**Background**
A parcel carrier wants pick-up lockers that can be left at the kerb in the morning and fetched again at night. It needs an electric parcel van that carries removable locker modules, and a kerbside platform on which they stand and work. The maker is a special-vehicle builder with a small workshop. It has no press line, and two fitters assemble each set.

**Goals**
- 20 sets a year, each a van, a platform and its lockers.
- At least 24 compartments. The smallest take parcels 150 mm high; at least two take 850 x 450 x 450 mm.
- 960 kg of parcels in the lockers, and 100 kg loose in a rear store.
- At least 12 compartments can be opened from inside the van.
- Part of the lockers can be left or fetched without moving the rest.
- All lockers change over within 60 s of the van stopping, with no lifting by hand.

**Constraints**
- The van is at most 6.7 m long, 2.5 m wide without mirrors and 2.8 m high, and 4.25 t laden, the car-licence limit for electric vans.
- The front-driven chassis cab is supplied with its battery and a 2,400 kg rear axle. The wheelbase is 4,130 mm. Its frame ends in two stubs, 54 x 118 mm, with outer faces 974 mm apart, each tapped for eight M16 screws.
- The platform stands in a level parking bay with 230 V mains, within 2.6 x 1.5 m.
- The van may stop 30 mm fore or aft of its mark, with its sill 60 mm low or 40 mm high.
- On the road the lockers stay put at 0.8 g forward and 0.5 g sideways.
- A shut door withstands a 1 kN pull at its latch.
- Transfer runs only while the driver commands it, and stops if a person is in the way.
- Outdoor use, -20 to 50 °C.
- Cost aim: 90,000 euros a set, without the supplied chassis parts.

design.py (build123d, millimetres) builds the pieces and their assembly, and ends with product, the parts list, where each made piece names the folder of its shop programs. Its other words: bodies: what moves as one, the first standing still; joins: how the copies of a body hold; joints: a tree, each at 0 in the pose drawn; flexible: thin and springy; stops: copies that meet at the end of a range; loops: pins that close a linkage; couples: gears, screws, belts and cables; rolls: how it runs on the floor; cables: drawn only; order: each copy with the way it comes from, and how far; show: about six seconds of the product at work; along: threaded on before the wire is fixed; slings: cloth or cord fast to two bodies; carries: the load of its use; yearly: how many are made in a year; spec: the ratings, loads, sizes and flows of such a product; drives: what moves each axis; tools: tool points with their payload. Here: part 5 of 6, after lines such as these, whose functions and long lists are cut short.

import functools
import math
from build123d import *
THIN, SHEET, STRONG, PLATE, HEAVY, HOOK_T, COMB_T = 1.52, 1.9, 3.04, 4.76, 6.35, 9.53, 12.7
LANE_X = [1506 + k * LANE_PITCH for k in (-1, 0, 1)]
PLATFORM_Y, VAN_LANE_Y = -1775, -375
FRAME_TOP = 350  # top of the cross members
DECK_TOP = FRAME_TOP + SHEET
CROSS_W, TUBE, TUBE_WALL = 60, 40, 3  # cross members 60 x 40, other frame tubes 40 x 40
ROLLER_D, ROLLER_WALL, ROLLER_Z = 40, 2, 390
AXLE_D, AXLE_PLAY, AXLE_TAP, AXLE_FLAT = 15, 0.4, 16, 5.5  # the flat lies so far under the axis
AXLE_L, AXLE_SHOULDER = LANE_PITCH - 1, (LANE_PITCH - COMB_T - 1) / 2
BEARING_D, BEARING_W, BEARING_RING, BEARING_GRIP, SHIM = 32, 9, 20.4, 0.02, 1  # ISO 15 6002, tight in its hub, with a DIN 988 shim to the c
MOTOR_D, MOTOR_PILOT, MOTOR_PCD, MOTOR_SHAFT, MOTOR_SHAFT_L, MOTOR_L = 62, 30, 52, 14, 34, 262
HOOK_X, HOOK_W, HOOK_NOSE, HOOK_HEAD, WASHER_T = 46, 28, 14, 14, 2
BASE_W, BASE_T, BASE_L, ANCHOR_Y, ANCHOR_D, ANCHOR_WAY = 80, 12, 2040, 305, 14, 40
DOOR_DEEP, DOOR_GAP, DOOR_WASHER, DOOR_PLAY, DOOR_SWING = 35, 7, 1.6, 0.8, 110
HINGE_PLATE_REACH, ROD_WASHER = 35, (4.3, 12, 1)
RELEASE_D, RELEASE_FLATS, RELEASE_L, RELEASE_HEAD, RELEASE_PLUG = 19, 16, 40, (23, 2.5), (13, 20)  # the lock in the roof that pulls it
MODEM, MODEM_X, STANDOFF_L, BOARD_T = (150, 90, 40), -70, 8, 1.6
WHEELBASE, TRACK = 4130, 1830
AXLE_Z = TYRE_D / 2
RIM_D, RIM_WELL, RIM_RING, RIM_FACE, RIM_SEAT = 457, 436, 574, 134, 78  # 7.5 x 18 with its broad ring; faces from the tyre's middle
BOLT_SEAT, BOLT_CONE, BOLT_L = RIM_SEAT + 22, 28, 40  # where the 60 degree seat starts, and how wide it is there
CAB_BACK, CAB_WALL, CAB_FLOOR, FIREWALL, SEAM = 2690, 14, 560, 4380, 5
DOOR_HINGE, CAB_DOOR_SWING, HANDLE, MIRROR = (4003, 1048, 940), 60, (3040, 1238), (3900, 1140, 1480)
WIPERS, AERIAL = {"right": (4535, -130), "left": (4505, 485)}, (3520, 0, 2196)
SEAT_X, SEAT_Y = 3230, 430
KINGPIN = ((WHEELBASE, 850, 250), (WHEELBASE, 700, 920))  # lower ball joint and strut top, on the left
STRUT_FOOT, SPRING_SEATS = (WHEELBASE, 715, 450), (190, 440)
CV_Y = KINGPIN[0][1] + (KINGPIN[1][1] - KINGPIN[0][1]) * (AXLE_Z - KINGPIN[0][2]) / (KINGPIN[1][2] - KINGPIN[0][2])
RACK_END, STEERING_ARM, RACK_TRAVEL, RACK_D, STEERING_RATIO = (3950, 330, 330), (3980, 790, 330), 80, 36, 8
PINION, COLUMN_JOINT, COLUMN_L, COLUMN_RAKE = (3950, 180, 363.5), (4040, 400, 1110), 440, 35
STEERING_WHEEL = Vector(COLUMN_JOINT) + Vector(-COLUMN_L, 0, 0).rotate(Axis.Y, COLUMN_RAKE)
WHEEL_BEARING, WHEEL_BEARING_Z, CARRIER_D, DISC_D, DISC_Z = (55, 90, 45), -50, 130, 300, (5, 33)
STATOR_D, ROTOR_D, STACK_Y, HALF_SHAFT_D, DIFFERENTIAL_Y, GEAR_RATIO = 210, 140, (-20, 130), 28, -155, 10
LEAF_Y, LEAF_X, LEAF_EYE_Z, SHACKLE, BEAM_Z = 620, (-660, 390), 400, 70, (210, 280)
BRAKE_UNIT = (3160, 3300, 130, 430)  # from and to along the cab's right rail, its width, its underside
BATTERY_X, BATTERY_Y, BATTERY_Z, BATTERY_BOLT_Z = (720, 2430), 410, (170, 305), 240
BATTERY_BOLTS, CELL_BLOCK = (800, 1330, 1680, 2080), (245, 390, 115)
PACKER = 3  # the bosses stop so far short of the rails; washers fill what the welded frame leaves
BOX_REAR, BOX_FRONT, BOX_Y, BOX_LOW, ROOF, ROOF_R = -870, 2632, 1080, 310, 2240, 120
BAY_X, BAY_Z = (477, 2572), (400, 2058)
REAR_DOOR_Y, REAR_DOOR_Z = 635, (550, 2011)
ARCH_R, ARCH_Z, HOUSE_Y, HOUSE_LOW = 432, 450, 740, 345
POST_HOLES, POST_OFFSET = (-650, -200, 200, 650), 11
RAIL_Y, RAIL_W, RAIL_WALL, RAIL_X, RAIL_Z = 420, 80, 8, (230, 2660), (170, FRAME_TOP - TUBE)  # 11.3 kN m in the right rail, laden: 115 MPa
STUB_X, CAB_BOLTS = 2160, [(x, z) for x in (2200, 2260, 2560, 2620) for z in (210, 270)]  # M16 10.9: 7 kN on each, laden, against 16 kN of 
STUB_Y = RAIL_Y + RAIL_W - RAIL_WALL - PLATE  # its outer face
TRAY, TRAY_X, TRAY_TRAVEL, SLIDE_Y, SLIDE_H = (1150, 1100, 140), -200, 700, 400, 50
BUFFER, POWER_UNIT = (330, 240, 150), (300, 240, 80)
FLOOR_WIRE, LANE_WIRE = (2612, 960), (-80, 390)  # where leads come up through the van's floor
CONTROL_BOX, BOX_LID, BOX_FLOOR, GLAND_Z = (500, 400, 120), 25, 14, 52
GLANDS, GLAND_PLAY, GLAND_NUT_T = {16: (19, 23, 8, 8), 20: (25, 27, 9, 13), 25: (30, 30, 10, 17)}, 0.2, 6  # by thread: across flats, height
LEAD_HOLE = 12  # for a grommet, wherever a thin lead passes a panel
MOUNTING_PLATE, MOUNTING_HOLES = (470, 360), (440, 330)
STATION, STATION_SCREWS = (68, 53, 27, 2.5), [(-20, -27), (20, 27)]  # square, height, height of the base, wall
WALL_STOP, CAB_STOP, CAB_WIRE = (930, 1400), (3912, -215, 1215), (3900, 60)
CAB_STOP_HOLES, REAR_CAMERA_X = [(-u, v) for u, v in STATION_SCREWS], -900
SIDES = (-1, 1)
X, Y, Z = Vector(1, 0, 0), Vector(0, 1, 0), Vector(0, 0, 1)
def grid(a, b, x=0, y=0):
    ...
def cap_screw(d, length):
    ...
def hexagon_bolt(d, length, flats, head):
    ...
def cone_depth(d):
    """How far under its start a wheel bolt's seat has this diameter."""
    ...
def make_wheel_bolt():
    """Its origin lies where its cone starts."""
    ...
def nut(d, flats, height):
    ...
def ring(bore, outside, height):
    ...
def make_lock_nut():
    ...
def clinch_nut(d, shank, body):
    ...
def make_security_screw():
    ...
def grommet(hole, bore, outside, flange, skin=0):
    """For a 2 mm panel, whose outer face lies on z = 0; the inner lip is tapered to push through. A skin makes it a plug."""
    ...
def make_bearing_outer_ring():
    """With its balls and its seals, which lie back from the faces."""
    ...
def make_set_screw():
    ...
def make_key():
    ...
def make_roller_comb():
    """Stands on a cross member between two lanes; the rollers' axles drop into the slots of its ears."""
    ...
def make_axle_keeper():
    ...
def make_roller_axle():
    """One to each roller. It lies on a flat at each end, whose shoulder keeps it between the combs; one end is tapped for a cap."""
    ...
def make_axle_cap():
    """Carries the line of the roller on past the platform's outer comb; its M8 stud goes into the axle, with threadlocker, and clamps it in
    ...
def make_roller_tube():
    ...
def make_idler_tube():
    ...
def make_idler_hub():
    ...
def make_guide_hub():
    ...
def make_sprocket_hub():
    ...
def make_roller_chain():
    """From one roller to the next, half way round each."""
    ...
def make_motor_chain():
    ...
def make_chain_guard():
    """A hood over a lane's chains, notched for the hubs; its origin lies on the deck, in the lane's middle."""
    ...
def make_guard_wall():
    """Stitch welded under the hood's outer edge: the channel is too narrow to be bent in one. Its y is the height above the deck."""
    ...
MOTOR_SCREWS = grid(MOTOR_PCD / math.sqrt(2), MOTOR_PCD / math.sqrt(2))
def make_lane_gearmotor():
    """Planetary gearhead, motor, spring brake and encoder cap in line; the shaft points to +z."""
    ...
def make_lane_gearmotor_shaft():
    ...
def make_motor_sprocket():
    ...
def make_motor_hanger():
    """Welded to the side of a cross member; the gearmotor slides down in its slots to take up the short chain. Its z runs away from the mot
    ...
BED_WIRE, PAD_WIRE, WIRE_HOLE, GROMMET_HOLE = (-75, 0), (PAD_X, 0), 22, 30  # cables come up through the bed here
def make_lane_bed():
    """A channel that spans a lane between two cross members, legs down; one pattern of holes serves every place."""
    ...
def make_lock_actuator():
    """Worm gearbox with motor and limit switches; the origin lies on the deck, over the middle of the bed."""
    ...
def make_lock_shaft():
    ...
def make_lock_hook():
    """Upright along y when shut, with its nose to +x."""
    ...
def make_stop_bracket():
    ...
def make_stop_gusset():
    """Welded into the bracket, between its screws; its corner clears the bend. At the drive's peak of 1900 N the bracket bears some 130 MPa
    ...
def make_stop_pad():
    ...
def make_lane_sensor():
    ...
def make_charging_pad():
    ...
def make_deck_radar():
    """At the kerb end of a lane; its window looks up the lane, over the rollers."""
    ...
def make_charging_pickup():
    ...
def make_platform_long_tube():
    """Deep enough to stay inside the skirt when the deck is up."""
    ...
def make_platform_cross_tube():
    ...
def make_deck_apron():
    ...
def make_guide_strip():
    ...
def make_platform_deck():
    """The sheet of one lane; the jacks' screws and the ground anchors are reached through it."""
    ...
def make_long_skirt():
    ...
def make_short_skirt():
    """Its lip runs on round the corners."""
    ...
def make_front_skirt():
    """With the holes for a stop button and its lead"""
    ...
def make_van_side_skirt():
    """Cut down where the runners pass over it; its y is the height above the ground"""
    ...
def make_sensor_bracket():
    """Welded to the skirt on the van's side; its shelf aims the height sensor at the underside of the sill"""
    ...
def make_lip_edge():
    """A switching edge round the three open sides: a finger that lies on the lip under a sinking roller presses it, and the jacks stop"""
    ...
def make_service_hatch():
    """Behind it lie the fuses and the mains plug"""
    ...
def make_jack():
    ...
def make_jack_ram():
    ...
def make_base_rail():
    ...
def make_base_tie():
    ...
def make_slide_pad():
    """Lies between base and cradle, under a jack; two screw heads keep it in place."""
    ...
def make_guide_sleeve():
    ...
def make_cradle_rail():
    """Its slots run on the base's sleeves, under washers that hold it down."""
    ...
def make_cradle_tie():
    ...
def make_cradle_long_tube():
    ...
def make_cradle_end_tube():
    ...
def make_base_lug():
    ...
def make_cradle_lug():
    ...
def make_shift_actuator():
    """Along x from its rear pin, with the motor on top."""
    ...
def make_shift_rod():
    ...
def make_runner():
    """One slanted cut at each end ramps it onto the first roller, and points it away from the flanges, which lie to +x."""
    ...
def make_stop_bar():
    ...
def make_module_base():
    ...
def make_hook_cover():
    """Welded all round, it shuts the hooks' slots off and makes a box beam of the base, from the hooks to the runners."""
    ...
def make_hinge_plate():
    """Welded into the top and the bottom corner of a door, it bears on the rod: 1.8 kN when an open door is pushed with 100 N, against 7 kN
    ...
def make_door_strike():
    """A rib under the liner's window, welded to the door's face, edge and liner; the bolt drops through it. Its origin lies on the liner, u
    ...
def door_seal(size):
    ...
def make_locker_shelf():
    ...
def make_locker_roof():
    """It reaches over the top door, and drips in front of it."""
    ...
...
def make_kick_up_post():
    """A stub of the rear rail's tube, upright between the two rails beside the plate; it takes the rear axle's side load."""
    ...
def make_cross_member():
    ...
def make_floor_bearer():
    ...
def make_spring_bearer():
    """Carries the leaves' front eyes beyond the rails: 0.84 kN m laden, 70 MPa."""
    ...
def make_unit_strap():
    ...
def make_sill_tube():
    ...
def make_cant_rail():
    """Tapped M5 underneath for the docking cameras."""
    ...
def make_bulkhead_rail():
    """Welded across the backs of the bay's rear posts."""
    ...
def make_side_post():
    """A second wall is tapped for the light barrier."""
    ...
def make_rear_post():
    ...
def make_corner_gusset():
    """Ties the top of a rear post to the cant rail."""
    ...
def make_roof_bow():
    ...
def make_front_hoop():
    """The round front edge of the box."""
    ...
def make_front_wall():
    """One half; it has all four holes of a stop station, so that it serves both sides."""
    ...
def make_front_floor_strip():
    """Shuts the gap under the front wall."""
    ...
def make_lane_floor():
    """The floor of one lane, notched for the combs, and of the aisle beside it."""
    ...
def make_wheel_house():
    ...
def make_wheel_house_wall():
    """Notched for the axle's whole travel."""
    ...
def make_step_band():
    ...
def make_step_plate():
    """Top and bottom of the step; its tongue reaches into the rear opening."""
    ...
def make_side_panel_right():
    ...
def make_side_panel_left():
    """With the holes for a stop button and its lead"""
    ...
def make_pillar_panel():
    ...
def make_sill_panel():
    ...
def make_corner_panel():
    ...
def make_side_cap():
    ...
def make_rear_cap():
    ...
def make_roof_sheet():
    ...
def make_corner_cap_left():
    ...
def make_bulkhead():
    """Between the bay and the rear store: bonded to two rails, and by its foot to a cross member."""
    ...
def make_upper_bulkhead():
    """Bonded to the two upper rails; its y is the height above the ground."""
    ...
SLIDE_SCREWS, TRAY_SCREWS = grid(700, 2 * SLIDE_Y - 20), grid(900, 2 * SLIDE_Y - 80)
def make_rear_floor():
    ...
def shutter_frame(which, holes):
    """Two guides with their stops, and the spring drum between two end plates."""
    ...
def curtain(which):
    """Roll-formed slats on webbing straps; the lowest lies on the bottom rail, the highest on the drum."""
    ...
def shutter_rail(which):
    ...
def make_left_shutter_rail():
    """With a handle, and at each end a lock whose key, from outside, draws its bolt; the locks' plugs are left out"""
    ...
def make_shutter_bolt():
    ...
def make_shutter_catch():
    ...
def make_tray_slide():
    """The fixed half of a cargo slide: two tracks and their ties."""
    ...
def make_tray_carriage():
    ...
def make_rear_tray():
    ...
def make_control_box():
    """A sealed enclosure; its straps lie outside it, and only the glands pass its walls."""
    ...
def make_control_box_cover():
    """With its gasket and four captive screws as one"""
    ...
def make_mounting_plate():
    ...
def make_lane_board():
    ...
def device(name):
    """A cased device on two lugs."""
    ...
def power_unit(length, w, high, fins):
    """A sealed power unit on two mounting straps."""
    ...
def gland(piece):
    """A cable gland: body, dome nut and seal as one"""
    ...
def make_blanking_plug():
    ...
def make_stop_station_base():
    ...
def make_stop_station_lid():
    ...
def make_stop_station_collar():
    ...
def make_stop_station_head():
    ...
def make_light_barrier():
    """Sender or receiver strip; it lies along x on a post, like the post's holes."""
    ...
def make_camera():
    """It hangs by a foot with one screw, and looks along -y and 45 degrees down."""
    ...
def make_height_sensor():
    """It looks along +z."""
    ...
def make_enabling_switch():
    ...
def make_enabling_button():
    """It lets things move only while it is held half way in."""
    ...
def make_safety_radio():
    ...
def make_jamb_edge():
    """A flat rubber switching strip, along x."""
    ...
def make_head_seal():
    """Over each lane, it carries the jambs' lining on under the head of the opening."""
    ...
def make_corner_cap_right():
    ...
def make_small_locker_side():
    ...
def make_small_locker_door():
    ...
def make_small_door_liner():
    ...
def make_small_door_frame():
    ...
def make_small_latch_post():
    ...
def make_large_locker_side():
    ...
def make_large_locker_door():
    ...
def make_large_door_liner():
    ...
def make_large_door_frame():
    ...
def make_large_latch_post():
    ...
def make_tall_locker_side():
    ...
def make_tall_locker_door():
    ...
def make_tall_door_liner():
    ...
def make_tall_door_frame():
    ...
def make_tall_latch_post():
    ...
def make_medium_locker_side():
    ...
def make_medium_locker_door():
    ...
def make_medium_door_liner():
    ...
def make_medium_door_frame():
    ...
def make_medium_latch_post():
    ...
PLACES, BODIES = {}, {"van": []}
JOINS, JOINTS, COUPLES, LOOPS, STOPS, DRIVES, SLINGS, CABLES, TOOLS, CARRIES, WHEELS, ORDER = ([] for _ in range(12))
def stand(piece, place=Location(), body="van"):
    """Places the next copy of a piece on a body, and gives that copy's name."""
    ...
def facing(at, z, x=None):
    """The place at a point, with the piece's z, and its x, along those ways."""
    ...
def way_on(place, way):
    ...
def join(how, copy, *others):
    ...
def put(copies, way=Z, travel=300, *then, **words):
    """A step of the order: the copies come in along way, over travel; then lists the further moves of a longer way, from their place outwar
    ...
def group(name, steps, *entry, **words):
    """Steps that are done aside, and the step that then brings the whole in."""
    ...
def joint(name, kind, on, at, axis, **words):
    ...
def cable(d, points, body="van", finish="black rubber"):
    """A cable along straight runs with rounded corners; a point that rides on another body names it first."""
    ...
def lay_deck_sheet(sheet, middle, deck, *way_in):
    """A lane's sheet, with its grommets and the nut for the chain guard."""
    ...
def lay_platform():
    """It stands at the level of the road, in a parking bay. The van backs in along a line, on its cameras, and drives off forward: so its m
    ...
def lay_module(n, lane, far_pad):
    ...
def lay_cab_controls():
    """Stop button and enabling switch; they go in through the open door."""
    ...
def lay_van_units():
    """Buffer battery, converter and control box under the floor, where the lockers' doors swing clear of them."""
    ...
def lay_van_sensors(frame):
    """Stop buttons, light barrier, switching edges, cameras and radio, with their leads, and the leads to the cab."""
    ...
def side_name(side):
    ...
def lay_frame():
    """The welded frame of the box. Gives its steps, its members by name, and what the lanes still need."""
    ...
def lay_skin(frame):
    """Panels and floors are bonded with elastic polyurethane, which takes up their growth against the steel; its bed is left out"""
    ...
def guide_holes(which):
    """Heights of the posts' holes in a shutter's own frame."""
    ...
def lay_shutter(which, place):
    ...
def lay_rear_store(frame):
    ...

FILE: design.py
def lay_wheel(name, on, place, hub):
    """A wheel on its hub, with one pair of spokes upright."""
    out = way_on(place, Z)
    hub, rim, tyre = stand(hub, place, name), stand("Rim", place, name), stand("Tyre", place, name)
    bolts = [stand("Wheel bolt", place * Pos(*spot, BOLT_SEAT), name) for spot in WHEEL_BOLTS]
    joint(name, "hinge", on, place.position, Y)
    WHEELS.append([name, tyre])
    return hub, [put([rim, tyre], out, 400), put(bolts, out, 70)]


def lay_cab():
    """The chassis cab with its drive, steering and front wheels."""
    unit = [stand(piece) for piece in ("Cab frame", "Cab shell", "Bonnet", "Bumper", "Grille band", "Grille", "Windscreen", "Dashboard", "Inverter", "Charger", "Radiator", "Rack housing", "Brake unit")]
    unit += [stand(f"Wiper {hand}") for hand in WIPERS] + [stand("Aerial", Pos(AERIAL))]
    axle = facing((WHEELBASE, 0, AXLE_Z), Y, X)
    stator, rotor, rack = stand("Drive stator", axle), stand("Drive rotor", axle, "drive rotor"), stand("Rack", body="steering")
    lower = stand("Lower column", facing(PINION, Vector(COLUMN_JOINT) - Vector(PINION)), "lower column")
    wheel = stand("Steering wheel", facing(COLUMN_JOINT, STEERING_WHEEL - Vector(COLUMN_JOINT), Z.rotate(Axis.Y, COLUMN_RAKE)), "steering wheel")
    joint("drive rotor", "hinge", "van", axle.position, Y)
    joint("steering", "slide", "van", (RACK_END[0], 0, RACK_END[2]), Y, range=[-RACK_TRAVEL, RACK_TRAVEL])
    joint("lower column", "hinge", "van", PINION, (Vector(COLUMN_JOINT) - Vector(PINION)).normalized())
    joint("steering wheel", "hinge", "van", COLUMN_JOINT, (STEERING_WHEEL - Vector(COLUMN_JOINT)).normalized())
    COUPLES.append({"follows": "lower column", "drive": "steering", "ratio": -STEERING_RATIO, "between": [lower, rack], "unit": True})
    COUPLES.append({"follows": "steering wheel", "drive": "lower column", "ratio": 1, "between": [wheel, lower], "unit": True})
    DRIVES.append({"joint": "steering", "by": [unit[11], rack], "rated": 8000, "peak": 12000, "speed": 80})
    unit += [stand("Drive case", axle), stator, rotor, rack, lower, wheel]
    steps, line = [], {}
    for side in SIDES:
        hand = side_name(side)
        door, knuckle, link, shaft, front = f"{hand} cab door", f"{hand} knuckle", f"{hand} tie rod", f"{hand} half shaft", f"{hand} front wheel"
        low, top, foot, inner, outer, hinge = [Vector(p[0], side * p[1], p[2]) for p in (*KINGPIN, STRUT_FOOT, RACK_END, STEERING_ARM, DOOR_HINGE)]
        unit += [stand(f"{piece} {hand}") for piece in ("Wing", "Headlamp", "Headlamp lens", "Fog lamp", "Wishbone")] + [stand("Seat", Pos(SEAT_X, side * SEAT_Y, CAB_FLOOR))]
        leaf = [stand(f"{piece} {hand}", body=door) for piece in ("Cab door", "Door glass", "Quarter glass", "Mirror")]
        joint(door, "hinge", "van", hinge, Z * -side, range=[0, CAB_DOOR_SWING], holds_by=[leaf[0], unit[1]])
        STOPS.append({"joint": door, "at": CAB_DOOR_SWING, "between": [leaf[0], unit[1]]})
        middle, strut = Vector(WHEELBASE, side * TRACK / 2, AXLE_Z), facing(foot, top - foot, X)
        unit += [*leaf, stand(f"Knuckle {hand}", body=knuckle), stand("Strut", strut, knuckle), stand("Strut coil", strut * Pos(0, 0, SPRING_SEATS[0]), knuckle), stand("Tie rod", facing(inner, outer - inner), link),
                 stand("Front calliper", facing(middle, Y * side, X), knuckle), stand("Front wheel bearing", facing(middle + Y * side * WHEEL_BEARING_Z, Y * side), knuckle)]
        joint(knuckle, "hinge", "van", low, (top - low).normalized(), range=[-40, 40])
        joint(link, "ball", "steering", inner, (outer - inner).normalized(), range=[-20, 20])
        LOOPS.append({"between": [link, knuckle], "at": list(outer), "axis": [0, 0, 1], "type": "ball"})
        hub, mounting = lay_wheel(front, knuckle, facing(middle, Y * side, Z), "Front hub")
        half = stand(f"Half shaft {hand}", facing((WHEELBASE, side * CV_Y, AXLE_Z), Y * side), shaft)
        joint(shaft, "hinge", "van", axle.position, Y)
        unit += [hub, half]
        steps += mounting
        line[side] = ((front, hub), (shaft, half))
    # One motor turns both front wheels: 280 N m through 10:1, 695 rpm at 100 km/h; straight ahead the differential turns as one
    DRIVES.append({"joint": "left front wheel", "by": [stator, rotor], "rated": 1400, "peak": 2800, "speed": 4170, "brake": True})
    train = [*line[1], *line[-1][::-1]]
    for driver, follower, ratio in [(a, b, 1) for a, b in zip(train, train[1:])] + [(train[1], ("drive rotor", rotor), GEAR_RATIO)]:
        COUPLES.append({"follows": follower[0], "drive": driver[0], "ratio": ratio, "between": [follower[1], driver[1]], "unit": True})
    bolts = [put([stand("Cab bolt", facing((x, side * (RAIL_Y + RAIL_W), z), Y * side)) for x, z in CAB_BOLTS], Y * side, 60) for side in SIDES]
    shims = [stand("Stub shim", facing((0, side * (STUB_Y + PLATE / 2) + PLATE / 2, 0), -Y, X)) for side in SIDES]
    return [put(unit, X, RAIL_X[1] - STUB_X + 60), put(shims, X, RAIL_X[1] - STUB_X), *bolts, *steps]


def lay_rear_axle(frame):
    unit, steps = [stand("Rear beam")], []
    for side in SIDES:
        middle = Vector(0, side * TRACK / 2, AXLE_Z)
        eyes = [Pos(x, side * LEAF_Y, LEAF_EYE_Z) for x in LEAF_X]
        hangers = [stand("Shackle hanger", eyes[0]), stand("Leaf hanger", eyes[1]), stand("Leaf shackle", eyes[0])]
        damper = stand("Damper", Pos(0, side * (LEAF_Y - 90), 0))
        join("weld", frame["bearers"][3], hangers[0])
        join("weld", frame["bearers"][2], hangers[1], damper)
        hub, mounting = lay_wheel(f"{side_name(side)} rear wheel", "van", facing(middle, Y * side, Z), "Rear hub")
        unit += [*hangers, damper, hub, stand("Rear leaf", Pos(0, side * LEAF_Y, 0)), stand("Rear calliper", facing(middle, Y * side, -X)), stand("Rear wheel bearing", facing(middle + Y * side * WHEEL_BEARING_Z, Y * side))]
        steps += mounting
    lay_brake_lines()
    return [put(unit, -Z, 400), *steps]


def lay_brake_lines():
    """To each rear wheel a brake line, a parking brake cable and the lead of its speed sensor: back beside the right rail, over it, in a loop over the axle, and along the beam."""
    calliper, carrier = TRACK / 2 - 36, TRACK / 2 - 75
    ends = [(6, [(-150, calliper - 54, AXLE_Z + 34), (-150, calliper, AXLE_Z + 34)]), (8, [(-150, calliper - 54, AXLE_Z - 36), (-150, calliper, AXLE_Z - 36)]), (4, [(-115, carrier, AXLE_Z), (-CARRIER_D / 2, carrier, AXLE_Z)])]
    for k, (side, (d, end)) in enumerate((side, line) for side in SIDES for line in ends):
        y, x, inboard, z, port = -RAIL_Y - RAIL_W - 15 - 9 * k, 700 - 9 * k, -345 + 9 * k, BEAM_Z[0] + 16 + 12 * (k % 3), BRAKE_UNIT[3] + 30
        run = [(BRAKE_UNIT[0], y, port), (BRAKE_UNIT[0] - 80, y, port), (2850, y, 295), (x + 170, y, 295), (x + 90, y, 330), (x, y, 330), (x, inboard, 330), (550, inboard, 290), (260, inboard, 290)]
        loop = [(150, inboard, 440), (-180, inboard, 440), (-180, inboard, z), (-47, inboard + side * 60, z)]
        cable(d, [*run, *loop, (-47, side * HOUSE_Y, z), (-110, side * (HOUSE_Y + 50), z + 50), *[(u, side * v, w) for u, v, w in end]])


def lay_battery():
    w, length, _ = CELL_BLOCK
    pack = [stand(piece) for piece in ("Battery tray", "Battery lid", "Battery switch box")]
    pack += [stand("Cell block", Pos(BATTERY_X[0] + 12 + (k + 0.5) * (w + 10), side * (length / 2 + 2), BATTERY_Z[0] + 8)) for k in range(6) for side in SIDES]
    packers = [stand("Large washer M12", facing((x, side * (RAIL_Y - PACKER), BATTERY_BOLT_Z), Y * side)) for x in BATTERY_BOLTS for side in SIDES]
    return [put(pack, -Z, 300), put(packers, -Z, 100), *[put([stand("Screw M12x30", facing((x, side * (RAIL_Y + RAIL_WALL), BATTERY_BOLT_Z), Y * side)) for x in BATTERY_BOLTS], Y * side, RAIL_W + 40) for side in SIDES]]


def lay_van():
    steps, frame, above, lanes = lay_frame()
    floors = [stand("Lane floor", Pos(x, 0, FRAME_TOP)) for x in LANE_X]
    for k, floor in enumerate(floors):
        join("glue", floor, *frame["crosses"][k:k + 2], *frame["straps"][k::3])
        steps += lay_deck_sheet(floor, Vector(LANE_X[k], VAN_LANE_Y), "van", X * 20)
    strip = stand("Front floor strip")
    join("glue", strip, frame["crosses"][3], frame[-1]["wall"], frame[1]["wall"])
    grommets = [stand("Floor grommet", Pos(x + LANE_WIRE[0], LANE_WIRE[1], DECK_TOP)) for x in LANE_X]
    steps += [put(grommets, Z, 80), *above, put(strip, Z, 120, X * -300), *lay_rear_store(frame), *lay_van_sensors(frame)]
    steps += [*lay_cab(), *lay_battery(), *lay_van_units(), *lay_rear_axle(frame), *lay_cab_controls()]
    steps += lay_shutter("rear", Location((BOX_REAR + SHEET, 0, REAR_DOOR_Z[0]), (0, 0, -90))) + lay_skin(frame)
    return steps + lay_shutter("left", Location((sum(BAY_X) / 2, BOX_Y - SHEET, BAY_Z[0] + 8), (0, 0, 180))), lanes


van_steps, van_lanes = lay_van()
platform_steps, platform_lanes = lay_platform()
ORDER += van_steps + group("platform", platform_steps, -Y, 500)
for n in (1, 2, 3):
    ORDER += lay_module(n, platform_lanes[n - 1], van_lanes[n - 1][1])


def copies(name, piece):
    return [place * piece for place in PLACES[name]]


if __name__ == "__main__":
    assembly = Compound(children=[
        *copies("Cross member", make_cross_member()),  # Cross member
        *copies("Floor bearer", make_floor_bearer()),  # Floor bearer
        *copies("Spring bearer", make_spring_bearer()),  # Spring bearer
        *copies("Unit strap", make_unit_strap()),  # Unit strap
        *copies("Roof bow", make_roof_bow()),  # Roof bow
        *copies("Front hoop", make_front_hoop()),  # Front hoop
        *copies("Step band", make_step_band()),  # Step band
        *copies("Step plate", make_step_plate()),  # Step plate
        *copies("Main rail", make_main_rail()),  # Main rail
        *copies("Kick up plate", make_kick_up_plate()),  # Kick up plate
        *copies("Kick up post", make_kick_up_post()),  # Kick up post
        *copies("Rear rail", make_rear_rail()),  # Rear rail
        *copies("Sill tube", make_sill_tube()),  # Sill tube
        *copies("Cant rail", make_cant_rail()),  # Cant rail
        *copies("Side post", make_side_post()),  # Side post
        *copies("Rear post", make_rear_post()),  # Rear post
        *copies("Corner gusset", make_corner_gusset()),  # Corner gusset
        *copies("Front wall", make_front_wall()),  # Front wall
        *copies("Wheel house wall", make_wheel_house_wall()),  # Wheel house wall
        *copies("Wheel house", make_wheel_house()),  # Wheel house
        *copies("Roller comb", make_roller_comb()),  # Roller comb
        *copies("Lane bed", make_lane_bed()),  # Lane bed
        *copies("Motor hanger", make_motor_hanger()),  # Motor hanger
        *copies("Lane gearmotor", make_lane_gearmotor()),  # Lane gearmotor
        *copies("Lane gearmotor shaft", make_lane_gearmotor_shaft()),  # Lane gearmotor shaft
        *copies("Key", make_key()),  # Key
        *copies("Motor sprocket", make_motor_sprocket()),  # Motor sprocket
        *copies("Set screw", make_set_screw()),  # Set screw
        *copies("Screw M5x12", cap_screw(5, 12)),  # Screw M5x12
        *copies("Lock actuator", make_lock_actuator()),  # Lock actuator
        *copies("Lock shaft", make_lock_shaft()),  # Lock shaft
        *copies("Lock hook", make_lock_hook()),  # Lock hook
        *copies("Washer M8", ring(8.4, 24, WASHER_T)),  # Washer M8
        *copies("Screw M8x16", cap_screw(8, 16)),  # Screw M8x16
        *copies("Stop bracket", make_stop_bracket()),  # Stop bracket
        *copies("Stop pad", make_stop_pad()),  # Stop pad
        *copies("Lane sensor", make_lane_sensor()),  # Lane sensor
        *copies("Idler tube", make_idler_tube()),  # Idler tube
        *copies("Idler hub", make_idler_hub()),  # Idler hub
        *copies("Bearing outer ring", make_bearing_outer_ring()),  # Bearing outer ring
        *copies("Bearing inner ring", ring(AXLE_D, BEARING_RING, BEARING_W)),  # Bearing inner ring
        *copies("Shim", ring(AXLE_D + 0.1, 21, SHIM)),  # Shim
        *copies("Roller tube", make_roller_tube()),  # Roller tube
        *copies("Sprocket hub", make_sprocket_hub()),  # Sprocket hub
        *copies("Guide hub", make_guide_hub()),  # Guide hub
        *copies("Roller chain", make_roller_chain()),  # Roller chain
        *copies("Motor chain", make_motor_chain()),  # Motor chain
        *copies("Roller axle", make_roller_axle()),  # Roller axle
        *copies("Axle keeper", make_axle_keeper()),  # Axle keeper
        *copies("Chain guard", make_chain_guard()),  # Chain guard
        *copies("Guard wall", make_guard_wall()),  # Guard wall
        *copies("Lane floor", make_lane_floor()),  # Lane floor
        *copies("Floor grommet", grommet(GROMMET_HOLE, 24, 37, 2.2)),  # Floor grommet
        *copies("Front floor strip", make_front_floor_strip()),  # Front floor strip
        *copies("Rear floor", make_rear_floor()),  # Rear floor
        *copies("Tray slide", make_tray_slide()),  # Tray slide
        *copies("Tray carriage", make_tray_carriage()),  # Tray carriage
        *copies("Rear tray", make_rear_tray()),  # Rear tray
        *copies("Bulkhead", make_bulkhead()),  # Bulkhead
        *copies("Buffer battery", power_unit(*BUFFER, 0)),  # Buffer battery
        *copies("Converter", power_unit(*POWER_UNIT, 20)),  # Converter
        *copies("Control box", make_control_box()),  # Control box
        *copies("Control box cover", make_control_box_cover()),  # Control box cover
        *copies("Mounting plate", make_mounting_plate()),  # Mounting plate
        *copies("Screw M5x8", cap_screw(5, 8)),  # Screw M5x8
        *copies("Standoff", ring(3, 4.2, STANDOFF_L)),  # Standoff
        *copies("Lane board", make_lane_board()),  # Lane board
        *copies("Controller", device("Controller")),  # Controller
        *copies("Safety relay", device("Safety relay")),  # Safety relay
        *copies("Contactor", device("Contactor")),  # Contactor
        *copies("Fuse block", device("Fuse block")),  # Fuse block
        *copies("Screw M3x6", cap_screw(3, 6)),  # Screw M3x6
        *copies("Gland", gland("Gland")),  # Gland
        *copies("Gland nut", nut(25, 32, GLAND_NUT_T)),  # Gland nut
        *copies("Screw M4x10", cap_screw(4, 10)),  # Screw M4x10
        *copies("Nut M4", nut(4, 7, 3.2)),  # Nut M4
        *copies("Screw M4x8", cap_screw(4, 8)),  # Screw M4x8
        *copies("Stop station base", make_stop_station_base()),  # Stop station base
        *copies("Stop station lid", make_stop_station_lid()),  # Stop station lid
        *copies("Stop station collar", make_stop_station_collar()),  # Stop station collar
        *copies("Stop station head", make_stop_station_head()),  # Stop station head
        *copies("Light barrier", make_light_barrier()),  # Light barrier
        *copies("Camera", make_camera()),  # Camera
        *copies("Jamb edge", make_jamb_edge()),  # Jamb edge
        *copies("Safety radio", make_safety_radio()),  # Safety radio
        *copies("Cab frame", make_cab_frame()),  # Cab frame
        *copies("Cab shell", make_cab_shell()),  # Cab shell
        *copies("Bonnet", make_bonnet()),  # Bonnet
        *copies("Bumper", make_bumper()),  # Bumper
        *copies("Grille band", make_grille_band()),  # Grille band
        *copies("Grille", make_grille()),  # Grille
        *copies("Windscreen", make_windscreen()),  # Windscreen
        *copies("Dashboard", make_dashboard()),  # Dashboard
        *copies("Inverter", make_inverter()),  # Inverter
        *copies("Charger", make_charger()),  # Charger
        *copies("Radiator", make_radiator()),  # Radiator
        *copies("Rack housing", make_rack_housing()),  # Rack housing
        *copies("Wiper right", wiper(*WIPERS["right"])),  # Wiper right
        *copies("Wiper left", wiper(*WIPERS["left"])),  # Wiper left
        *copies("Aerial", make_aerial()),  # Aerial
        *copies("Drive stator", make_drive_stator()),  # Drive stator
        *copies("Drive rotor", make_drive_rotor()),  # Drive rotor
        *copies("Rack", make_rack()),  # Rack
        *copies("Lower column", make_lower_column()),  # Lower column
        *copies("Steering wheel", make_steering_wheel()),  # Steering wheel
        *copies("Drive case", make_drive_case()),  # Drive case
        *copies("Wing right", mirror(make_wing_left(), Plane.XZ)),  # Wing right
        *copies("Headlamp right", mirror(make_headlamp_left(), Plane.XZ)),  # Headlamp right
        *copies("Headlamp lens right", mirror(make_headlamp_lens_left(), Plane.XZ)),  # Headlamp lens right
        *copies("Fog lamp right", mirror(make_fog_lamp_left(), Plane.XZ)),  # Fog lamp right
        *copies("Wishbone right", mirror(make_wishbone_left(), Plane.XZ)),  # Wishbone right
        *copies("Seat", make_seat()),  # Seat
        *copies("Cab door right", mirror(make_cab_door_left(), Plane.XZ)),  # Cab door right
        *copies("Door glass right", mirror(make_door_glass_left(), Plane.XZ)),  # Door glass right
        *copies("Quarter glass right", mirror(make_quarter_glass_left(), Plane.XZ)),  # Quarter glass right
        *copies("Mirror right", mirror(make_mirror_left(), Plane.XZ)),  # Mirror right
        *copies("Knuckle right", mirror(make_knuckle_left(), Plane.XZ)),  # Knuckle right
        *copies("Strut", make_strut()),  # Strut
        *copies("Strut coil", make_strut_coil()),  # Strut coil
        *copies("Tie rod", make_tie_rod()),  # Tie rod
        *copies("Front calliper", calliper()),  # Front calliper
        *copies("Front wheel bearing", ring(*WHEEL_BEARING)),  # Front wheel bearing
        *copies("Front hub", wheel_hub(True)),  # Front hub
        *copies("Rim", make_rim()),  # Rim
        *copies("Tyre", make_tyre()),  # Tyre
        *copies("Wheel bolt", make_wheel_bolt()),  # Wheel bolt
        *copies("Half shaft right", half_shaft(-1)),  # Half shaft right
        *copies("Wing left", make_wing_left()),  # Wing left
        *copies("Headlamp left", make_headlamp_left()),  # Headlamp left
        *copies("Headlamp lens left", make_headlamp_lens_left()),  # Headlamp lens left
        *copies("Fog lamp left", make_fog_lamp_left()),  # Fog lamp left
        *copies("Wishbone left", make_wishbone_left()),  # Wishbone left
        *copies("Cab door left", make_cab_door_left()),  # Cab door left
        *copies("Door glass left", make_door_glass_left()),  # Door glass left
        *copies("Quarter glass left", make_quarter_glass_left()),  # Quarter glass left
        *copies("Mirror left", make_mirror_left()),  # Mirror left
        *copies("Knuckle left", make_knuckle_left()),  # Knuckle left
        *copies("Half shaft left", half_shaft(1)),  # Half shaft left
        *copies("Cab bolt", hexagon_bolt(16, 40, 24, 10)),  # Cab bolt
        *copies("Screw M12x25", cap_screw(12, 25)),  # Screw M12x25
        *copies("Battery tray", make_battery_tray()),  # Battery tray
        *copies("Battery lid", make_battery_lid()),  # Battery lid

        *copies("Battery switch box", make_battery_switch_box()),  # Battery switch box
        *copies("Cell block", make_cell_block()),  # Cell block
        *copies("Rear beam", make_rear_beam()),  # Rear beam
        *copies("Leaf hanger", make_leaf_hanger()),  # Leaf hanger
        *copies("Shackle hanger", make_shackle_hanger()),  # Shackle hanger
        *copies("Leaf shackle", make_leaf_shackle()),  # Leaf shackle
        *copies("Damper", make_damper()),  # Damper
        *copies("Rear hub", wheel_hub(False)),  # Rear hub
        *copies("Rear leaf", make_rear_leaf()),  # Rear leaf
        *copies("Rear calliper", calliper()),  # Rear calliper
        *copies("Rear wheel bearing", ring(*WHEEL_BEARING)),  # Rear wheel bearing
        *copies("Rear shutter frame", shutter_frame("rear", guide_holes("rear"))),  # Rear shutter frame
        *copies("Rear curtain", curtain("rear")),  # Rear curtain
        *copies("Rear shutter rail", shutter_rail("rear")),  # Rear shutter rail
        *copies("Shutter catch", make_shutter_catch()),  # Shutter catch
        *copies("Rear cap", make_rear_cap()),  # Rear cap
        *copies("Roof sheet", make_roof_sheet()),  # Roof sheet
        *copies("Side panel right", make_side_panel_right()),  # Side panel right
        *copies("Pillar panel", make_pillar_panel()),  # Pillar panel
        *copies("Sill panel", make_sill_panel()),  # Sill panel
        *copies("Corner panel", make_corner_panel()),  # Corner panel
        *copies("Side cap", make_side_cap()),  # Side cap
        *copies("Corner cap right", make_corner_cap_right()),  # Corner cap right
        *copies("Side panel left", make_side_panel_left()),  # Side panel left
        *copies("Corner cap left", make_corner_cap_left()),  # Corner cap left
        *copies("Left shutter frame", shutter_frame("left", guide_holes("left"))),  # Left shutter frame
        *copies("Left curtain", curtain("left")),  # Left curtain
        *copies("Left shutter rail", make_left_shutter_rail()),  # Left shutter rail
        *copies("Base rail", make_base_rail()),  # Base rail
        *copies("Base tie", make_base_tie()),  # Base tie
        *copies("Base lug", make_base_lug()),  # Base lug
        *copies("Slide pad", make_slide_pad()),  # Slide pad
        *copies("Cradle rail", make_cradle_rail()),  # Cradle rail
        *copies("Cradle tie", make_cradle_tie()),  # Cradle tie
        *copies("Cradle end tube", make_cradle_end_tube()),  # Cradle end tube
        *copies("Cradle long tube", make_cradle_long_tube()),  # Cradle long tube
        *copies("Cradle lug", make_cradle_lug()),  # Cradle lug
        *copies("Guide sleeve", make_guide_sleeve()),  # Guide sleeve
        *copies("Large washer M12", ring(13, 37, 3)),  # Large washer M12
        *copies("Shift actuator", make_shift_actuator()),  # Shift actuator
        *copies("Shift rod", make_shift_rod()),  # Shift rod
        *copies("Screw M10x40", cap_screw(10, 40)),  # Screw M10x40
        *copies("Lock nut M10", make_lock_nut()),  # Lock nut M10
        *copies("Screw M8x12", cap_screw(8, 12)),  # Screw M8x12
        *copies("Mains supply", power_unit(*POWER_UNIT, 20)),  # Mains supply
        *copies("Platform long tube", make_platform_long_tube()),  # Platform long tube
        *copies("Platform cross tube", make_platform_cross_tube()),  # Platform cross tube
        *copies("Deck apron", make_deck_apron()),  # Deck apron
        *copies("Guide strip", make_guide_strip()),  # Guide strip
        *copies("Jack", make_jack()),  # Jack
        *copies("Jack ram", make_jack_ram()),  # Jack ram
        *copies("Screw M12x30", cap_screw(12, 30)),  # Screw M12x30
        *copies("Axle cap", make_axle_cap()),  # Axle cap
        *copies("Platform deck", make_platform_deck()),  # Platform deck
        *copies("Deck plug", grommet(ANCHOR_WAY, 32, 48, 2.2, 0.8)),  # Deck plug
        *copies("Charging pad", make_charging_pad()),  # Charging pad
        *copies("Long skirt", make_long_skirt()),  # Long skirt
        *copies("Short skirt", make_short_skirt()),  # Short skirt
        *copies("Front skirt", make_front_skirt()),  # Front skirt
        *copies("Van side skirt", make_van_side_skirt()),  # Van side skirt
        *copies("Clinch nut M5", clinch_nut(5, 6.4, 8.7)),  # Clinch nut M5
        *copies("Service hatch", make_service_hatch()),  # Service hatch
        *copies("Height sensor", make_height_sensor()),  # Height sensor
        *copies("Module base", make_module_base()),  # Module base
        *copies("Runner", make_runner()),  # Runner
        *copies("Stop bar", make_stop_bar()),  # Stop bar
        *copies("Column back", make_column_back()),  # Column back
        *copies("Board back", make_board_back()),  # Board back
        *copies("Seam bead", make_seam_bead()),  # Seam bead
        *copies("Antenna", make_antenna()),  # Antenna
        *copies("Charging pickup", make_charging_pickup()),  # Charging pickup
        *copies("Hook cover", make_hook_cover()),  # Hook cover
        *copies("Small locker side", make_small_locker_side()),  # Small locker side
        *copies("Locker shelf", make_locker_shelf()),  # Locker shelf
        *copies("Latch", make_latch()),  # Latch
        *copies("Latch bolt", make_latch_bolt()),  # Latch bolt
        *copies("Lead duct", make_lead_duct()),  # Lead duct
        *copies("Small locker door", make_small_locker_door()),  # Small locker door
        *copies("Small door liner", make_small_door_liner()),  # Small door liner
        *copies("Small door frame", make_small_door_frame()),  # Small door frame
        *copies("Small latch post", make_small_latch_post()),  # Small latch post
        *copies("Small door seal", door_seal("small")),  # Small door seal
        *copies("Hinge washer", ring(8.4, 16, DOOR_WASHER)),  # Hinge washer
        *copies("Large locker side", make_large_locker_side()),  # Large locker side
        *copies("Large locker door", make_large_locker_door()),  # Large locker door
        *copies("Large door liner", make_large_door_liner()),  # Large door liner
        *copies("Large door frame", make_large_door_frame()),  # Large door frame
        *copies("Large latch post", make_large_latch_post()),  # Large latch post
        *copies("Large door seal", door_seal("large")),  # Large door seal
        *copies("Locker roof", make_locker_roof()),  # Locker roof
        *copies("Hinge rod", make_hinge_rod()),  # Hinge rod
        *copies("Tall locker side", make_tall_locker_side()),  # Tall locker side
        *copies("Tall locker door", make_tall_locker_door()),  # Tall locker door
        *copies("Tall door liner", make_tall_door_liner()),  # Tall door liner
        *copies("Tall door frame", make_tall_door_frame()),  # Tall door frame
        *copies("Tall latch post", make_tall_latch_post()),  # Tall latch post
        *copies("Tall door seal", door_seal("tall")),  # Tall door seal
        *copies("Medium locker side", make_medium_locker_side()),  # Medium locker side
        *copies("Medium locker door", make_medium_locker_door()),  # Medium locker door
        *copies("Medium door liner", make_medium_door_liner()),  # Medium door liner
        *copies("Medium door frame", make_medium_door_frame()),  # Medium door frame
        *copies("Medium latch post", make_medium_latch_post()),  # Medium latch post
        *copies("Medium door seal", door_seal("medium")),  # Medium door seal
        *copies("Locker board", make_locker_board()),  # Locker board
        *copies("Locker modem", make_locker_modem()),  # Locker modem
        *copies("Electrics cover", make_electrics_cover()),  # Electrics cover
        *copies("Clinch nut M4", clinch_nut(4, 5.4, 7.9)),  # Clinch nut M4
        *copies("Security screw", make_security_screw()),  # Security screw
        *copies("Stop gusset", make_stop_gusset()),  # Stop gusset
        *copies("Hinge plate", make_hinge_plate()),  # Hinge plate
        *copies("Door strike", make_door_strike()),  # Door strike
        *copies("Bulkhead rail", make_bulkhead_rail()),  # Bulkhead rail
        *copies("Upper bulkhead", make_upper_bulkhead()),  # Upper bulkhead
        *copies("Stub shim", make_stub_shim()),  # Stub shim
        *copies("Sensor bracket", make_sensor_bracket()),  # Sensor bracket
        *copies("Deck radar", make_deck_radar()),  # Deck radar
        *copies("Lip edge", make_lip_edge()),  # Lip edge
        *copies("Head seal", make_head_seal()),  # Head seal
        *copies("Enabling switch", make_enabling_switch()),  # Enabling switch
        *copies("Enabling button", make_enabling_button()),  # Enabling button
        *copies("Brake unit", make_brake_unit()),  # Brake unit
        *copies("Release lock", make_release_lock()),  # Release lock
        *copies("Release plug", make_release_plug()),  # Release plug
        *copies("Release nut", nut(RELEASE_D, 22, 3)),  # Release nut
        *copies("Rod washer", ring(*ROD_WASHER)),  # Rod washer
        *copies("Shutter bolt", make_shutter_bolt()),  # Shutter bolt
        *copies("Signal gland", gland("Signal gland")),  # Signal gland
        *copies("Power gland", gland("Power gland")),  # Power gland
        *copies("Single gland", gland("Single gland")),  # Single gland
        *copies("Single gland nut", nut(20, 26, GLAND_NUT_T)),  # Single gland nut
        *copies("Station gland", gland("Station gland")),  # Station gland
        *copies("Blanking plug", make_blanking_plug()),  # Blanking plug
        *copies("Lead grommet", grommet(LEAD_HOLE, 8, 16, 2)),  # Lead grommet
    ])


def thread(male, d, start, end, pitch=None):
    return {"male": male, "d": d, "pitch": pitch or {3: 0.5, 4: 0.7, 5: 0.8, 6: 1, 8: 1.25, 10: 1.5, 12: 1.75, 16: 2}[d], "from": list(start), "to": list(end)}


def nylon_fitting(name, grams, size, male=True):
    """A gland, plug or lock nut with its fine thread."""
    ends = ((0, 0, 0), (0, 0, -GLANDS[size][2])) if male else ((0, 0, GLAND_NUT_T), (0, 0, 0))
    return {"bought": name, "material": "pa6", "finish": "light grey", "grams": grams, "threads": [thread(male, size, *ends, 1.5)]}


POST_THREADS = [thread(False, 5, (x, POST_OFFSET, TUBE / 2), (x, POST_OFFSET, TUBE / 2 - TUBE_WALL)) for x in POST_HOLES]
HUB_THREADS = [thread(False, 16, (*spot, RIM_SEAT), (*spot, RIM_SEAT - 18), 1.5) for spot in WHEEL_BOLTS]
STEEL, ALUMINIUM = "mild steel S235", "aluminium 5052-H32"
YELLOW, SILVER, SLATE, ROLLER_GREY, SLATS, DARK_GLASS, ZINC = "#f0c010 paint", "#c8d3d7 paint", "#6f7f82 paint", "#7c898c paint", "#b9c5cc paint", "#30383c plastic", "zinc steel"
BASE_VAN = "Fiat E-Ducato chassis cab: traction motor 90 kW 280 N m, 10:1 gearbox with differential, steering rack with assist motor"
REAR_AXLE = "van beam axle 2400 kg with parabolic leaves, shackles, weld-on hangers, dampers, hubs and disc brakes"
WHEEL = "aluminium wheel 7.5 x 18, 5 x 130, 1400 kg, with tyre 255/60 R18"
BATTERY = "lithium-ion traction battery 350 V 47 kWh with fuses, contactors, thermistors and protection"
REAR_SHUTTER = "aluminium roller shutter 1320 x 1500 with guides, spring drum, friction brake and catch"
LEFT_SHUTTER = "aluminium roller shutter 2095 x 1575 with guides, spring drum, friction brake, handle and two keyed locks"
CARGO_SLIDE = "cargo slide 1150 long, 700 travel, 200 kg, locks in and out"
CONVEYOR_BEARING = "sealed ball bearing 6002-2RS, 15 x 32 x 9"
STOP_STATION = "emergency stop station 68 x 68, 40 mm head, 2 NC, one M16 entry, IP66"
ENCLOSURE = "aluminium enclosure 500 x 400 x 120 with gasket, captive cover screws and mounting straps, IP66"
GEARMOTOR = "planetary gear motor 24 V 200 W, 60:1, 20 N m, 50 rpm, with 0.6 N m spring brake, slip clutch and encoder, IP67"
LOCK_ACTUATOR = "worm gear lock actuator 24 V 40 W, 20 N m, self-locking to 250 N m, two square shaft ends, with potentiometer and limit switches, IP67"
JACK = "screw jack actuator 24 V 190 W, 8 kN, 7 mm/s, stroke 120, self-locking, with encoder and CAN driver, IP66"
SHIFT_ACTUATOR = "linear actuator 24 V 100 W, 6 kN, 5 mm/s, stroke 100, self-locking, with encoder and CAN driver, IP66"
LATCH = "locker latch with gear motor 24 V 12 W, 120 N and 20 mm/s at the bolt, sprung shut, with ejector, Hall sensor and release lever"
RELEASE_LOCK = "keyed cable release lock 19 x 40, sprung back, with sealed head and weather shutter, keyed alike"
ENABLING = "three-position enabling switch 24 V, two channels, in a case 40 x 40"


def swap(travel):
    """All three modules at this travel, the van's rollers turning with them."""
    turn = -math.degrees(travel / (ROLLER_D / 2))
    return {**{f"module {n}": travel for n in (1, 2, 3)}, **{f"van lane {n}": turn for n in (1, 2, 3)}}


def locks(site, angle):
    return {j["name"]: angle for j in JOINTS if j["name"].startswith(site) and j["name"].endswith("lock")}


OPENED = ("module 1 kerb {} 5", "module 2 kerb {} 1", "module 3 kerb {} 2")

product = {
    "name": "Electric parcel van with locker modules and kerbside platform",
    "yearly": 20,
    "pieces": {
        "Cross member": {"folder": "cross_member", "material": STEEL, "finish": YELLOW},
        "Floor bearer": {"folder": "floor_bearer", "material": STEEL, "finish": YELLOW},
        "Spring bearer": {"folder": "spring_bearer", "material": "structural steel S355", "finish": YELLOW},
        "Unit strap": {"folder": "unit_strap", "material": STEEL, "finish": YELLOW},
        "Roof bow": {"folder": "roof_bow", "material": STEEL, "finish": YELLOW},
        "Front hoop": {"folder": "front_hoop", "material": STEEL, "finish": YELLOW},
        "Step band": {"folder": "step_band", "material": STEEL, "finish": YELLOW},
        "Step plate": {"folder": "step_plate", "material": STEEL, "finish": YELLOW},
        "Main rail": {"folder": "main_rail", "material": "structural steel S355", "finish": YELLOW},
        "Kick up plate": {"folder": "kick_up_plate", "material": "structural steel S355", "finish": YELLOW},
        "Rear rail": {"folder": "rear_rail", "material": "structural steel S355", "finish": YELLOW},
        "Sill tube": {"folder": "sill_tube", "material": STEEL, "finish": YELLOW},
        "Cant rail": {"folder": "cant_rail", "material": STEEL, "finish": YELLOW},
        "Side post": {"folder": "side_post", "material": STEEL, "finish": YELLOW, "threads": POST_THREADS},
        "Rear post": {"folder": "rear_post", "material": STEEL, "finish": YELLOW, "threads": POST_THREADS},
        "Corner gusset": {"folder": "corner_gusset", "material": STEEL, "finish": YELLOW},
        "Front wall": {"folder": "front_wall", "material": STEEL, "finish": YELLOW},
        "Wheel house wall": {"folder": "wheel_house_wall", "material": STEEL, "finish": YELLOW},
        "Wheel house": {"folder": "wheel_house", "material": STEEL, "finish": YELLOW},
        "Roller comb": {"folder": "roller_comb", "material": STEEL, "finish": SLATE},
        "Lane bed": {"folder": "lane_bed", "material": STEEL, "finish": SLATE},
        "Motor hanger": {"folder": "motor_hanger", "material": STEEL, "finish": SLATE},
        "Lane gearmotor": {"bought": GEARMOTOR, "material": "aluminium", "finish": "black paint", "grams": 3900, "threads": [thread(False, 5, (*spot, 0), (*spot, -12)) for spot in MOTOR_SCREWS]},
        "Lane gearmotor shaft": {"bought": GEARMOTOR, "material": "steel", "finish": "steel", "grams": 64},
        "Key": {"bought": "parallel key DIN6885 A 5 x 5 x 20, steel C45", "material": "steel C45", "finish": "bright steel", "grams": 3.7},
        "Motor sprocket": {"bought": "sprocket 08B-1, 12 teeth, bore 14, keyway 5", "material": "steel C45", "finish": "steel", "grams": 150, "threads": [thread(False, 4, (0, 16, -12), (0, MOTOR_SHAFT / 2, -12))]},
        "Set screw": {"bought": "ISO4026 M4x6"},
        "Screw M5x12": {"bought": "ISO4762 M5x12 with thread lock"},
        "Lock actuator": {"bought": LOCK_ACTUATOR, "material": "aluminium", "finish": "dark grey paint", "grams": 1100},
        "Lock shaft": {"bought": LOCK_ACTUATOR, "material": "steel", "finish": "steel", "grams": 260, "threads": [thread(False, 8, (0, 0, s * (HOOK_X + HOOK_T / 2 - 0.5)), (0, 0, s * (HOOK_X + HOOK_T / 2 - 22))) for s in SIDES]},
        "Lock hook": {"folder": "lock_hook", "material": "wear steel 450 HB", "finish": ZINC},
        "Washer M8": {"bought": "large washer ISO7093 M8, 24 x 2, zinc steel", "material": "steel", "finish": ZINC, "grams": 6.2},
        "Screw M8x16": {"bought": "ISO4762 M8x16 with thread lock"},
        "Stop bracket": {"folder": "stop_bracket", "material": STEEL, "finish": SLATE},
        "Stop pad": {"folder": "stop_pad", "material": "rubber EPDM", "finish": "black rubber"},
        "Lane sensor": {"bought": "inductive proximity sensor 24 V, 40 x 40, 20 mm reach on steel and 8 on aluminium, IP67", "material": "PBT", "finish": "orange plastic", "grams": 130},
        "Idler tube": {"folder": "idler_tube", "material": STEEL, "finish": ROLLER_GREY},
        "Idler hub": {"folder": "idler_hub", "material": "free-cutting steel 11SMnPb30", "finish": ROLLER_GREY},
        "Bearing outer ring": {"bought": CONVEYOR_BEARING, "material": "bearing steel 100Cr6", "finish": "steel", "grams": 20},
        "Bearing inner ring": {"bought": CONVEYOR_BEARING, "material": "bearing steel 100Cr6", "finish": "steel", "grams": 10},
        "Shim": {"bought": "shim ring 15 x 21 x 1, steel, DIN 988", "material": "steel", "finish": "steel", "grams": 1.3},
        "Roller tube": {"folder": "roller_tube", "material": STEEL, "finish": ROLLER_GREY},
        "Sprocket hub": {"folder": "sprocket_hub", "material": "steel C45", "finish": ROLLER_GREY},
        "Guide hub": {"folder": "guide_hub", "material": "free-cutting steel 11SMnPb30", "finish": ROLLER_GREY},
        "Roller chain": {"bought": "roller chain 08B-1, simplex, 44 pitches", "material": "steel", "finish": "grey steel", "grams": 390},
        "Motor chain": {"bought": "roller chain 08B-1, simplex, 30 pitches", "material": "steel", "finish": "grey steel", "grams": 270},
        "Roller axle": {"folder": "roller_axle", "material": STEEL, "finish": "steel", "threads": [thread(False, 8, (0, 0, AXLE_L / 2), (0, 0, AXLE_L / 2 - AXLE_TAP))]},
        "Axle keeper": {"folder": "axle_keeper", "material": STEEL, "finish": SLATE},
        "Chain guard": {"folder": "chain_guard", "material": STEEL, "finish": SLATE},
        "Guard wall": {"folder": "guard_wall", "material": STEEL, "finish": SLATE},
        "Lane floor": {"folder": "lane_floor", "material": ALUMINIUM, "finish": YELLOW},
        "Floor grommet": {"bought": "rubber grommet for a 30 mm hole, 30 x 24, 2 mm panel", "material": "rubber", "finish": "black rubber", "grams": 4.2, "flexible": True},
        "Front floor strip": {"folder": "front_floor_strip", "material": ALUMINIUM, "finish": YELLOW},
        "Rear floor": {"folder": "rear_floor", "material": ALUMINIUM, "finish": YELLOW},
        "Tray slide": {"bought": CARGO_SLIDE, "material": "aluminium", "finish": "aluminium", "grams": 10000, "threads": [thread(False, 8, (*spot, 0), (*spot, 16)) for spot in SLIDE_SCREWS]},
        "Tray carriage": {"bought": CARGO_SLIDE, "material": "aluminium", "finish": "aluminium", "grams": 8000, "threads": [thread(False, 8, (*spot, SLIDE_H), (*spot, SLIDE_H - 20)) for spot in TRAY_SCREWS]},
        "Rear tray": {"folder": "rear_tray", "material": ALUMINIUM, "finish": SILVER},
        "Bulkhead": {"folder": "bulkhead", "material": ALUMINIUM, "finish": YELLOW},
        "Buffer battery": {"bought": "LiFePO4 battery 24 V 60 Ah with protection, thermistor and 100 A fuse, IP67", "material": "ABS", "finish": "dark grey plastic", "grams": 14000},
        "Converter": {"bought": "isolated DC-DC converter 350 V to 24 V 1500 W, fused, IP67", "material": "aluminium", "finish": "aluminium", "grams": 6000},
        "Control box": {"bought": ENCLOSURE, "material": "aluminium", "finish": "light grey paint", "grams": 2300, "threads": [thread(False, 5, (*spot, BOX_FLOOR), (*spot, BOX_FLOOR - 8)) for spot in grid(*MOUNTING_HOLES)]},
        "Control box cover": {"bought": ENCLOSURE, "material": "aluminium", "finish": "light grey paint", "grams": 1300},
        "Mounting plate": {"folder": "mounting_plate", "material": ALUMINIUM, "finish": "aluminium"},
        "Screw M5x8": {"bought": "ISO4762 M5x8 with thread lock"},
        "Standoff": {"bought": "STANDOFF M3x8"},
        "Lane board": {"folder": "lane_board", "material": "FR4", "finish": "green"},
        "Controller": {"bought": "programmable controller 24 V 5 W with CAN, 16 inputs, video switch and image measuring", "material": "ABS", "finish": "grey plastic", "grams": 400},
        "Safety relay": {"bought": "configurable two-channel safety relay 24 V 3 W for stop buttons, enabling switch, light barrier, switching edges, radars, parking brake switch and safety radio, with two outputs", "material": "PA6", "finish": "yellow plastic", "grams": 200},
        "Contactor": {"bought": "DC contactor 100 A, coil 24 V 4 W with suppressor", "material": "PA6", "finish": "black plastic", "grams": 380},
        "Fuse block": {"bought": "blade fuse block 24 V, 10 switched and 6 standing ways, 100 A, with return bar", "material": "PA6", "finish": "black plastic", "grams": 180},
        "Screw M3x6": {"bought": "ISO4762 M3x6"},
        "Gland": nylon_fitting("cable gland M25 x 1.5 with a seal for four cables of 4 to 5 mm, nylon, IP68", 17, 25),
        "Gland nut": nylon_fitting("gland lock nut M25 x 1.5, nylon", 2.7, 25, False),
        "Screw M4x10": {"bought": "ISO4762 M4x10"},
        "Nut M4": {"bought": "ISO4032 M4"},
        "Screw M4x8": {"bought": "ISO4762 M4x8"},
        "Stop station base": {"bought": STOP_STATION, "material": "abs", "finish": "grey plastic", "grams": 71, "threads": [thread(False, 16, (0, -STATION[0] / 2, STATION[2] / 2), (0, GLANDS[16][2] - STATION[0] / 2, STATION[2] / 2), 1.5)]},
        "Stop station lid": {"bought": STOP_STATION, "material": "abs", "finish": "yellow plastic", "grams": 40},
        "Stop station collar": {"bought": STOP_STATION, "material": "pa6", "finish": "black plastic", "grams": 14},
        "Stop station head": {"bought": STOP_STATION, "material": "pa6", "finish": "red plastic", "grams": 14},
        "Light barrier": {"bought": "safety light curtain strip 24 V 3 W, 820 mm, IP67", "material": "aluminium", "finish": YELLOW, "grams": 700},
        "Camera": {"bought": "wide-angle vehicle camera 24 V 2 W, IP69", "material": "aluminium", "finish": "black plastic", "grams": 45},
        "Jamb edge": {"bought": "rubber switching edge 38 x 6, 1654 long, 8k2, IP67", "material": "rubber EPDM", "finish": "black rubber", "grams": 400},
        "Safety radio": {"bought": "two-way safety radio 24 V 2 W, PL d, with a CAN data channel and its antenna, IP67", "material": "PBT", "finish": "black plastic", "grams": 110},
        "Cab frame": {"bought": BASE_VAN, "material": "steel", "finish": YELLOW, "grams": 190000, "threads": [thread(False, 16, (x, s * STUB_Y, z), (x, s * (STUB_Y - 38), z)) for x, z in CAB_BOLTS for s in SIDES]},
        "Cab shell": {"bought": BASE_VAN, "material": "steel", "finish": YELLOW, "grams": 290000},
        "Bonnet": {"bought": BASE_VAN, "material": "steel", "finish": YELLOW, "grams": 14000},
        "Bumper": {"bought": BASE_VAN, "material": "PP", "finish": YELLOW, "grams": 16000},
        "Grille band": {"bought": BASE_VAN, "material": "ABS", "finish": "#e4e2c8 paint", "grams": 2500},
        "Grille": {"bought": BASE_VAN, "material": "ABS", "finish": "#25282a plastic", "grams": 2500},
        "Windscreen": {"bought": BASE_VAN, "material": "glass", "finish": DARK_GLASS, "grams": 22000},
        "Dashboard": {"bought": BASE_VAN, "material": "ABS", "finish": "dark grey plastic", "grams": 45000, "threads": [thread(False, 4, (CAB_STOP[0], CAB_STOP[1] + u, CAB_STOP[2] + v), (CAB_STOP[0] + 14, CAB_STOP[1] + u, CAB_STOP[2] + v)) for u, v in CAB_STOP_HOLES] + [thread(False, 5, spot, spot + X * 14) for spot in ENABLING_HOLES]},
        "Inverter": {"bought": BASE_VAN, "material": "aluminium", "finish": "aluminium", "grams": 14000},
        "Charger": {"bought": BASE_VAN, "material": "aluminium", "finish": "aluminium", "grams": 12000},
        "Radiator": {"bought": BASE_VAN, "material": "aluminium", "finish": "black paint", "grams": 12000},
        "Rack housing": {"bought": BASE_VAN, "material": "aluminium", "finish": "aluminium", "grams": 7000},
        "Wiper right": {"bought": BASE_VAN, "material": "steel", "finish": YELLOW, "grams": 600},
        "Wiper left": {"bought": BASE_VAN, "material": "steel", "finish": YELLOW, "grams": 600},
        "Aerial": {"bought": BASE_VAN, "material": "PA6", "finish": YELLOW, "grams": 70},
        "Drive stator": {"bought": BASE_VAN, "material": "steel", "finish": "copper", "grams": 26000},
        "Drive rotor": {"bought": BASE_VAN, "material": "steel", "finish": "steel", "grams": 17000},
        "Rack": {"bought": BASE_VAN, "material": "steel", "finish": "steel", "grams": 5000},
        "Lower column": {"bought": BASE_VAN, "material": "steel", "finish": "black paint", "grams": 2500},
        "Steering wheel": {"bought": BASE_VAN, "material": "steel", "finish": "black plastic", "grams": 5500},
        "Drive case": {"bought": BASE_VAN, "material": "aluminium", "finish": "aluminium", "grams": 38000},
        "Wing right": {"bought": BASE_VAN, "material": "steel", "finish": YELLOW, "grams": 5000},
        "Headlamp right": {"bought": BASE_VAN, "material": "ABS", "finish": "#cfd8c8 plastic", "grams": 1800},
        "Headlamp lens right": {"bought": BASE_VAN, "material": "PC", "finish": "#e2f4f6 plastic", "grams": 1500},
        "Fog lamp right": {"bought": BASE_VAN, "material": "PC", "finish": "#f4f0d8 plastic", "grams": 300},
        "Wishbone right": {"bought": BASE_VAN, "material": "steel", "finish": "black paint", "grams": 6000},
        "Seat": {"bought": BASE_VAN, "material": "steel", "finish": "dark grey plastic", "grams": 28000},
        "Cab door right": {"bought": BASE_VAN, "material": "steel", "finish": YELLOW, "grams": 36000},
        "Door glass right": {"bought": BASE_VAN, "material": "glass", "finish": DARK_GLASS, "grams": 3500},
        "Quarter glass right": {"bought": BASE_VAN, "material": "glass", "finish": DARK_GLASS, "grams": 2400},
        "Mirror right": {"bought": BASE_VAN, "material": "ABS", "finish": YELLOW, "grams": 2800},
        "Knuckle right": {"bought": BASE_VAN, "material": "steel", "finish": "dark grey paint", "grams": 10000},
        "Strut": {"bought": BASE_VAN, "material": "steel", "finish": "black paint", "grams": 6000},
        "Strut coil": {"bought": BASE_VAN, "material": "steel", "finish": "black paint", "grams": 2100},
        "Tie rod": {"bought": BASE_VAN, "material": "steel", "finish": "black paint", "grams": 900},
        "Front calliper": {"bought": BASE_VAN, "material": "cast iron", "finish": "dark grey paint", "grams": 5000},
        "Front wheel bearing": {"bought": BASE_VAN, "material": "steel", "finish": "steel", "grams": 1200},
        "Front hub": {"bought": BASE_VAN, "material": "cast iron", "finish": "grey steel", "grams": 17000, "threads": HUB_THREADS},
        "Rim": {"bought": WHEEL, "material": "aluminium", "finish": "#bcc9d0 paint", "grams": 15000},
        "Tyre": {"bought": WHEEL, "material": "rubber", "finish": "black rubber", "grams": 15000},
        "Wheel bolt": {"bought": "wheel bolt M16 x 1.5 with 60 degree cone seat, 21 across flats, class 10.9, for the Fiat Ducato", "material": "steel", "finish": ZINC, "grams": 130, "threads": [thread(True, 16, (0, 0, -cone_depth(16)), (0, 0, -BOLT_L), 1.5)]},
        "Half shaft right": {"bought": BASE_VAN, "material": "steel", "finish": "black paint", "grams": 6000},
        "Wing left": {"bought": BASE_VAN, "material": "steel", "finish": YELLOW, "grams": 5000},
        "Headlamp left": {"bought": BASE_VAN, "material": "ABS", "finish": "#cfd8c8 plastic", "grams": 1800},
        "Headlamp lens left": {"bought": BASE_VAN, "material": "PC", "finish": "#e2f4f6 plastic", "grams": 1500},
        "Fog lamp left": {"bought": BASE_VAN, "material": "PC", "finish": "#f4f0d8 plastic", "grams": 300},
        "Wishbone left": {"bought": BASE_VAN, "material": "steel", "finish": "black paint", "grams": 6000},
        "Cab door left": {"bought": BASE_VAN, "material": "steel", "finish": YELLOW, "grams": 36000},
        "Door glass left": {"bought": BASE_VAN, "material": "glass", "finish": DARK_GLASS, "grams": 3500},
        "Quarter glass left": {"bought": BASE_VAN, "material": "glass", "finish": DARK_GLASS, "grams": 2400},
        "Mirror left": {"bought": BASE_VAN, "material": "ABS", "finish": YELLOW, "grams": 2800},
        "Knuckle left": {"bought": BASE_VAN, "material": "steel", "finish": "dark grey paint", "grams": 10000},
        "Half shaft left": {"bought": BASE_VAN, "material": "steel", "finish": "black paint", "grams": 7500},
        "Cab bolt": {"bought": "ISO4017 M16x40 10.9 with thread lock"},
        "Screw M12x25": {"bought": "ISO4762 M12x25 with thread lock"},
        "Battery tray": {"bought": BATTERY, "material": "aluminium", "finish": "aluminium", "grams": 40000, "threads": [thread(False, 12, (x, s * (RAIL_Y - PACKER), BATTERY_BOLT_Z), (x, s * (RAIL_Y - PACKER - 21), BATTERY_BOLT_Z)) for x in BATTERY_BOLTS for s in SIDES]},
        "Battery lid": {"bought": BATTERY, "material": "aluminium", "finish": "aluminium", "grams": 7500},
        "Battery switch box": {"bought": BATTERY, "material": "PA6", "finish": "black plastic", "grams": 9000},
        "Cell block": {"bought": BATTERY, "material": "aluminium", "finish": "#3c5a8c plastic", "grams": 24000},
        "Rear beam": {"bought": REAR_AXLE, "material": "steel", "finish": "black paint", "grams": 42000},
        "Leaf hanger": {"bought": REAR_AXLE, "material": "steel", "finish": "black paint", "grams": 900},
        "Shackle hanger": {"bought": REAR_AXLE, "material": "steel", "finish": "black paint", "grams": 1200},
        "Leaf shackle": {"bought": REAR_AXLE, "material": "steel", "finish": "black paint", "grams": 750},
        "Damper": {"bought": REAR_AXLE, "material": "steel", "finish": "black paint", "grams": 2500},
        "Rear hub": {"bought": REAR_AXLE, "material": "cast iron", "finish": "grey steel", "grams": 17000, "threads": HUB_THREADS},
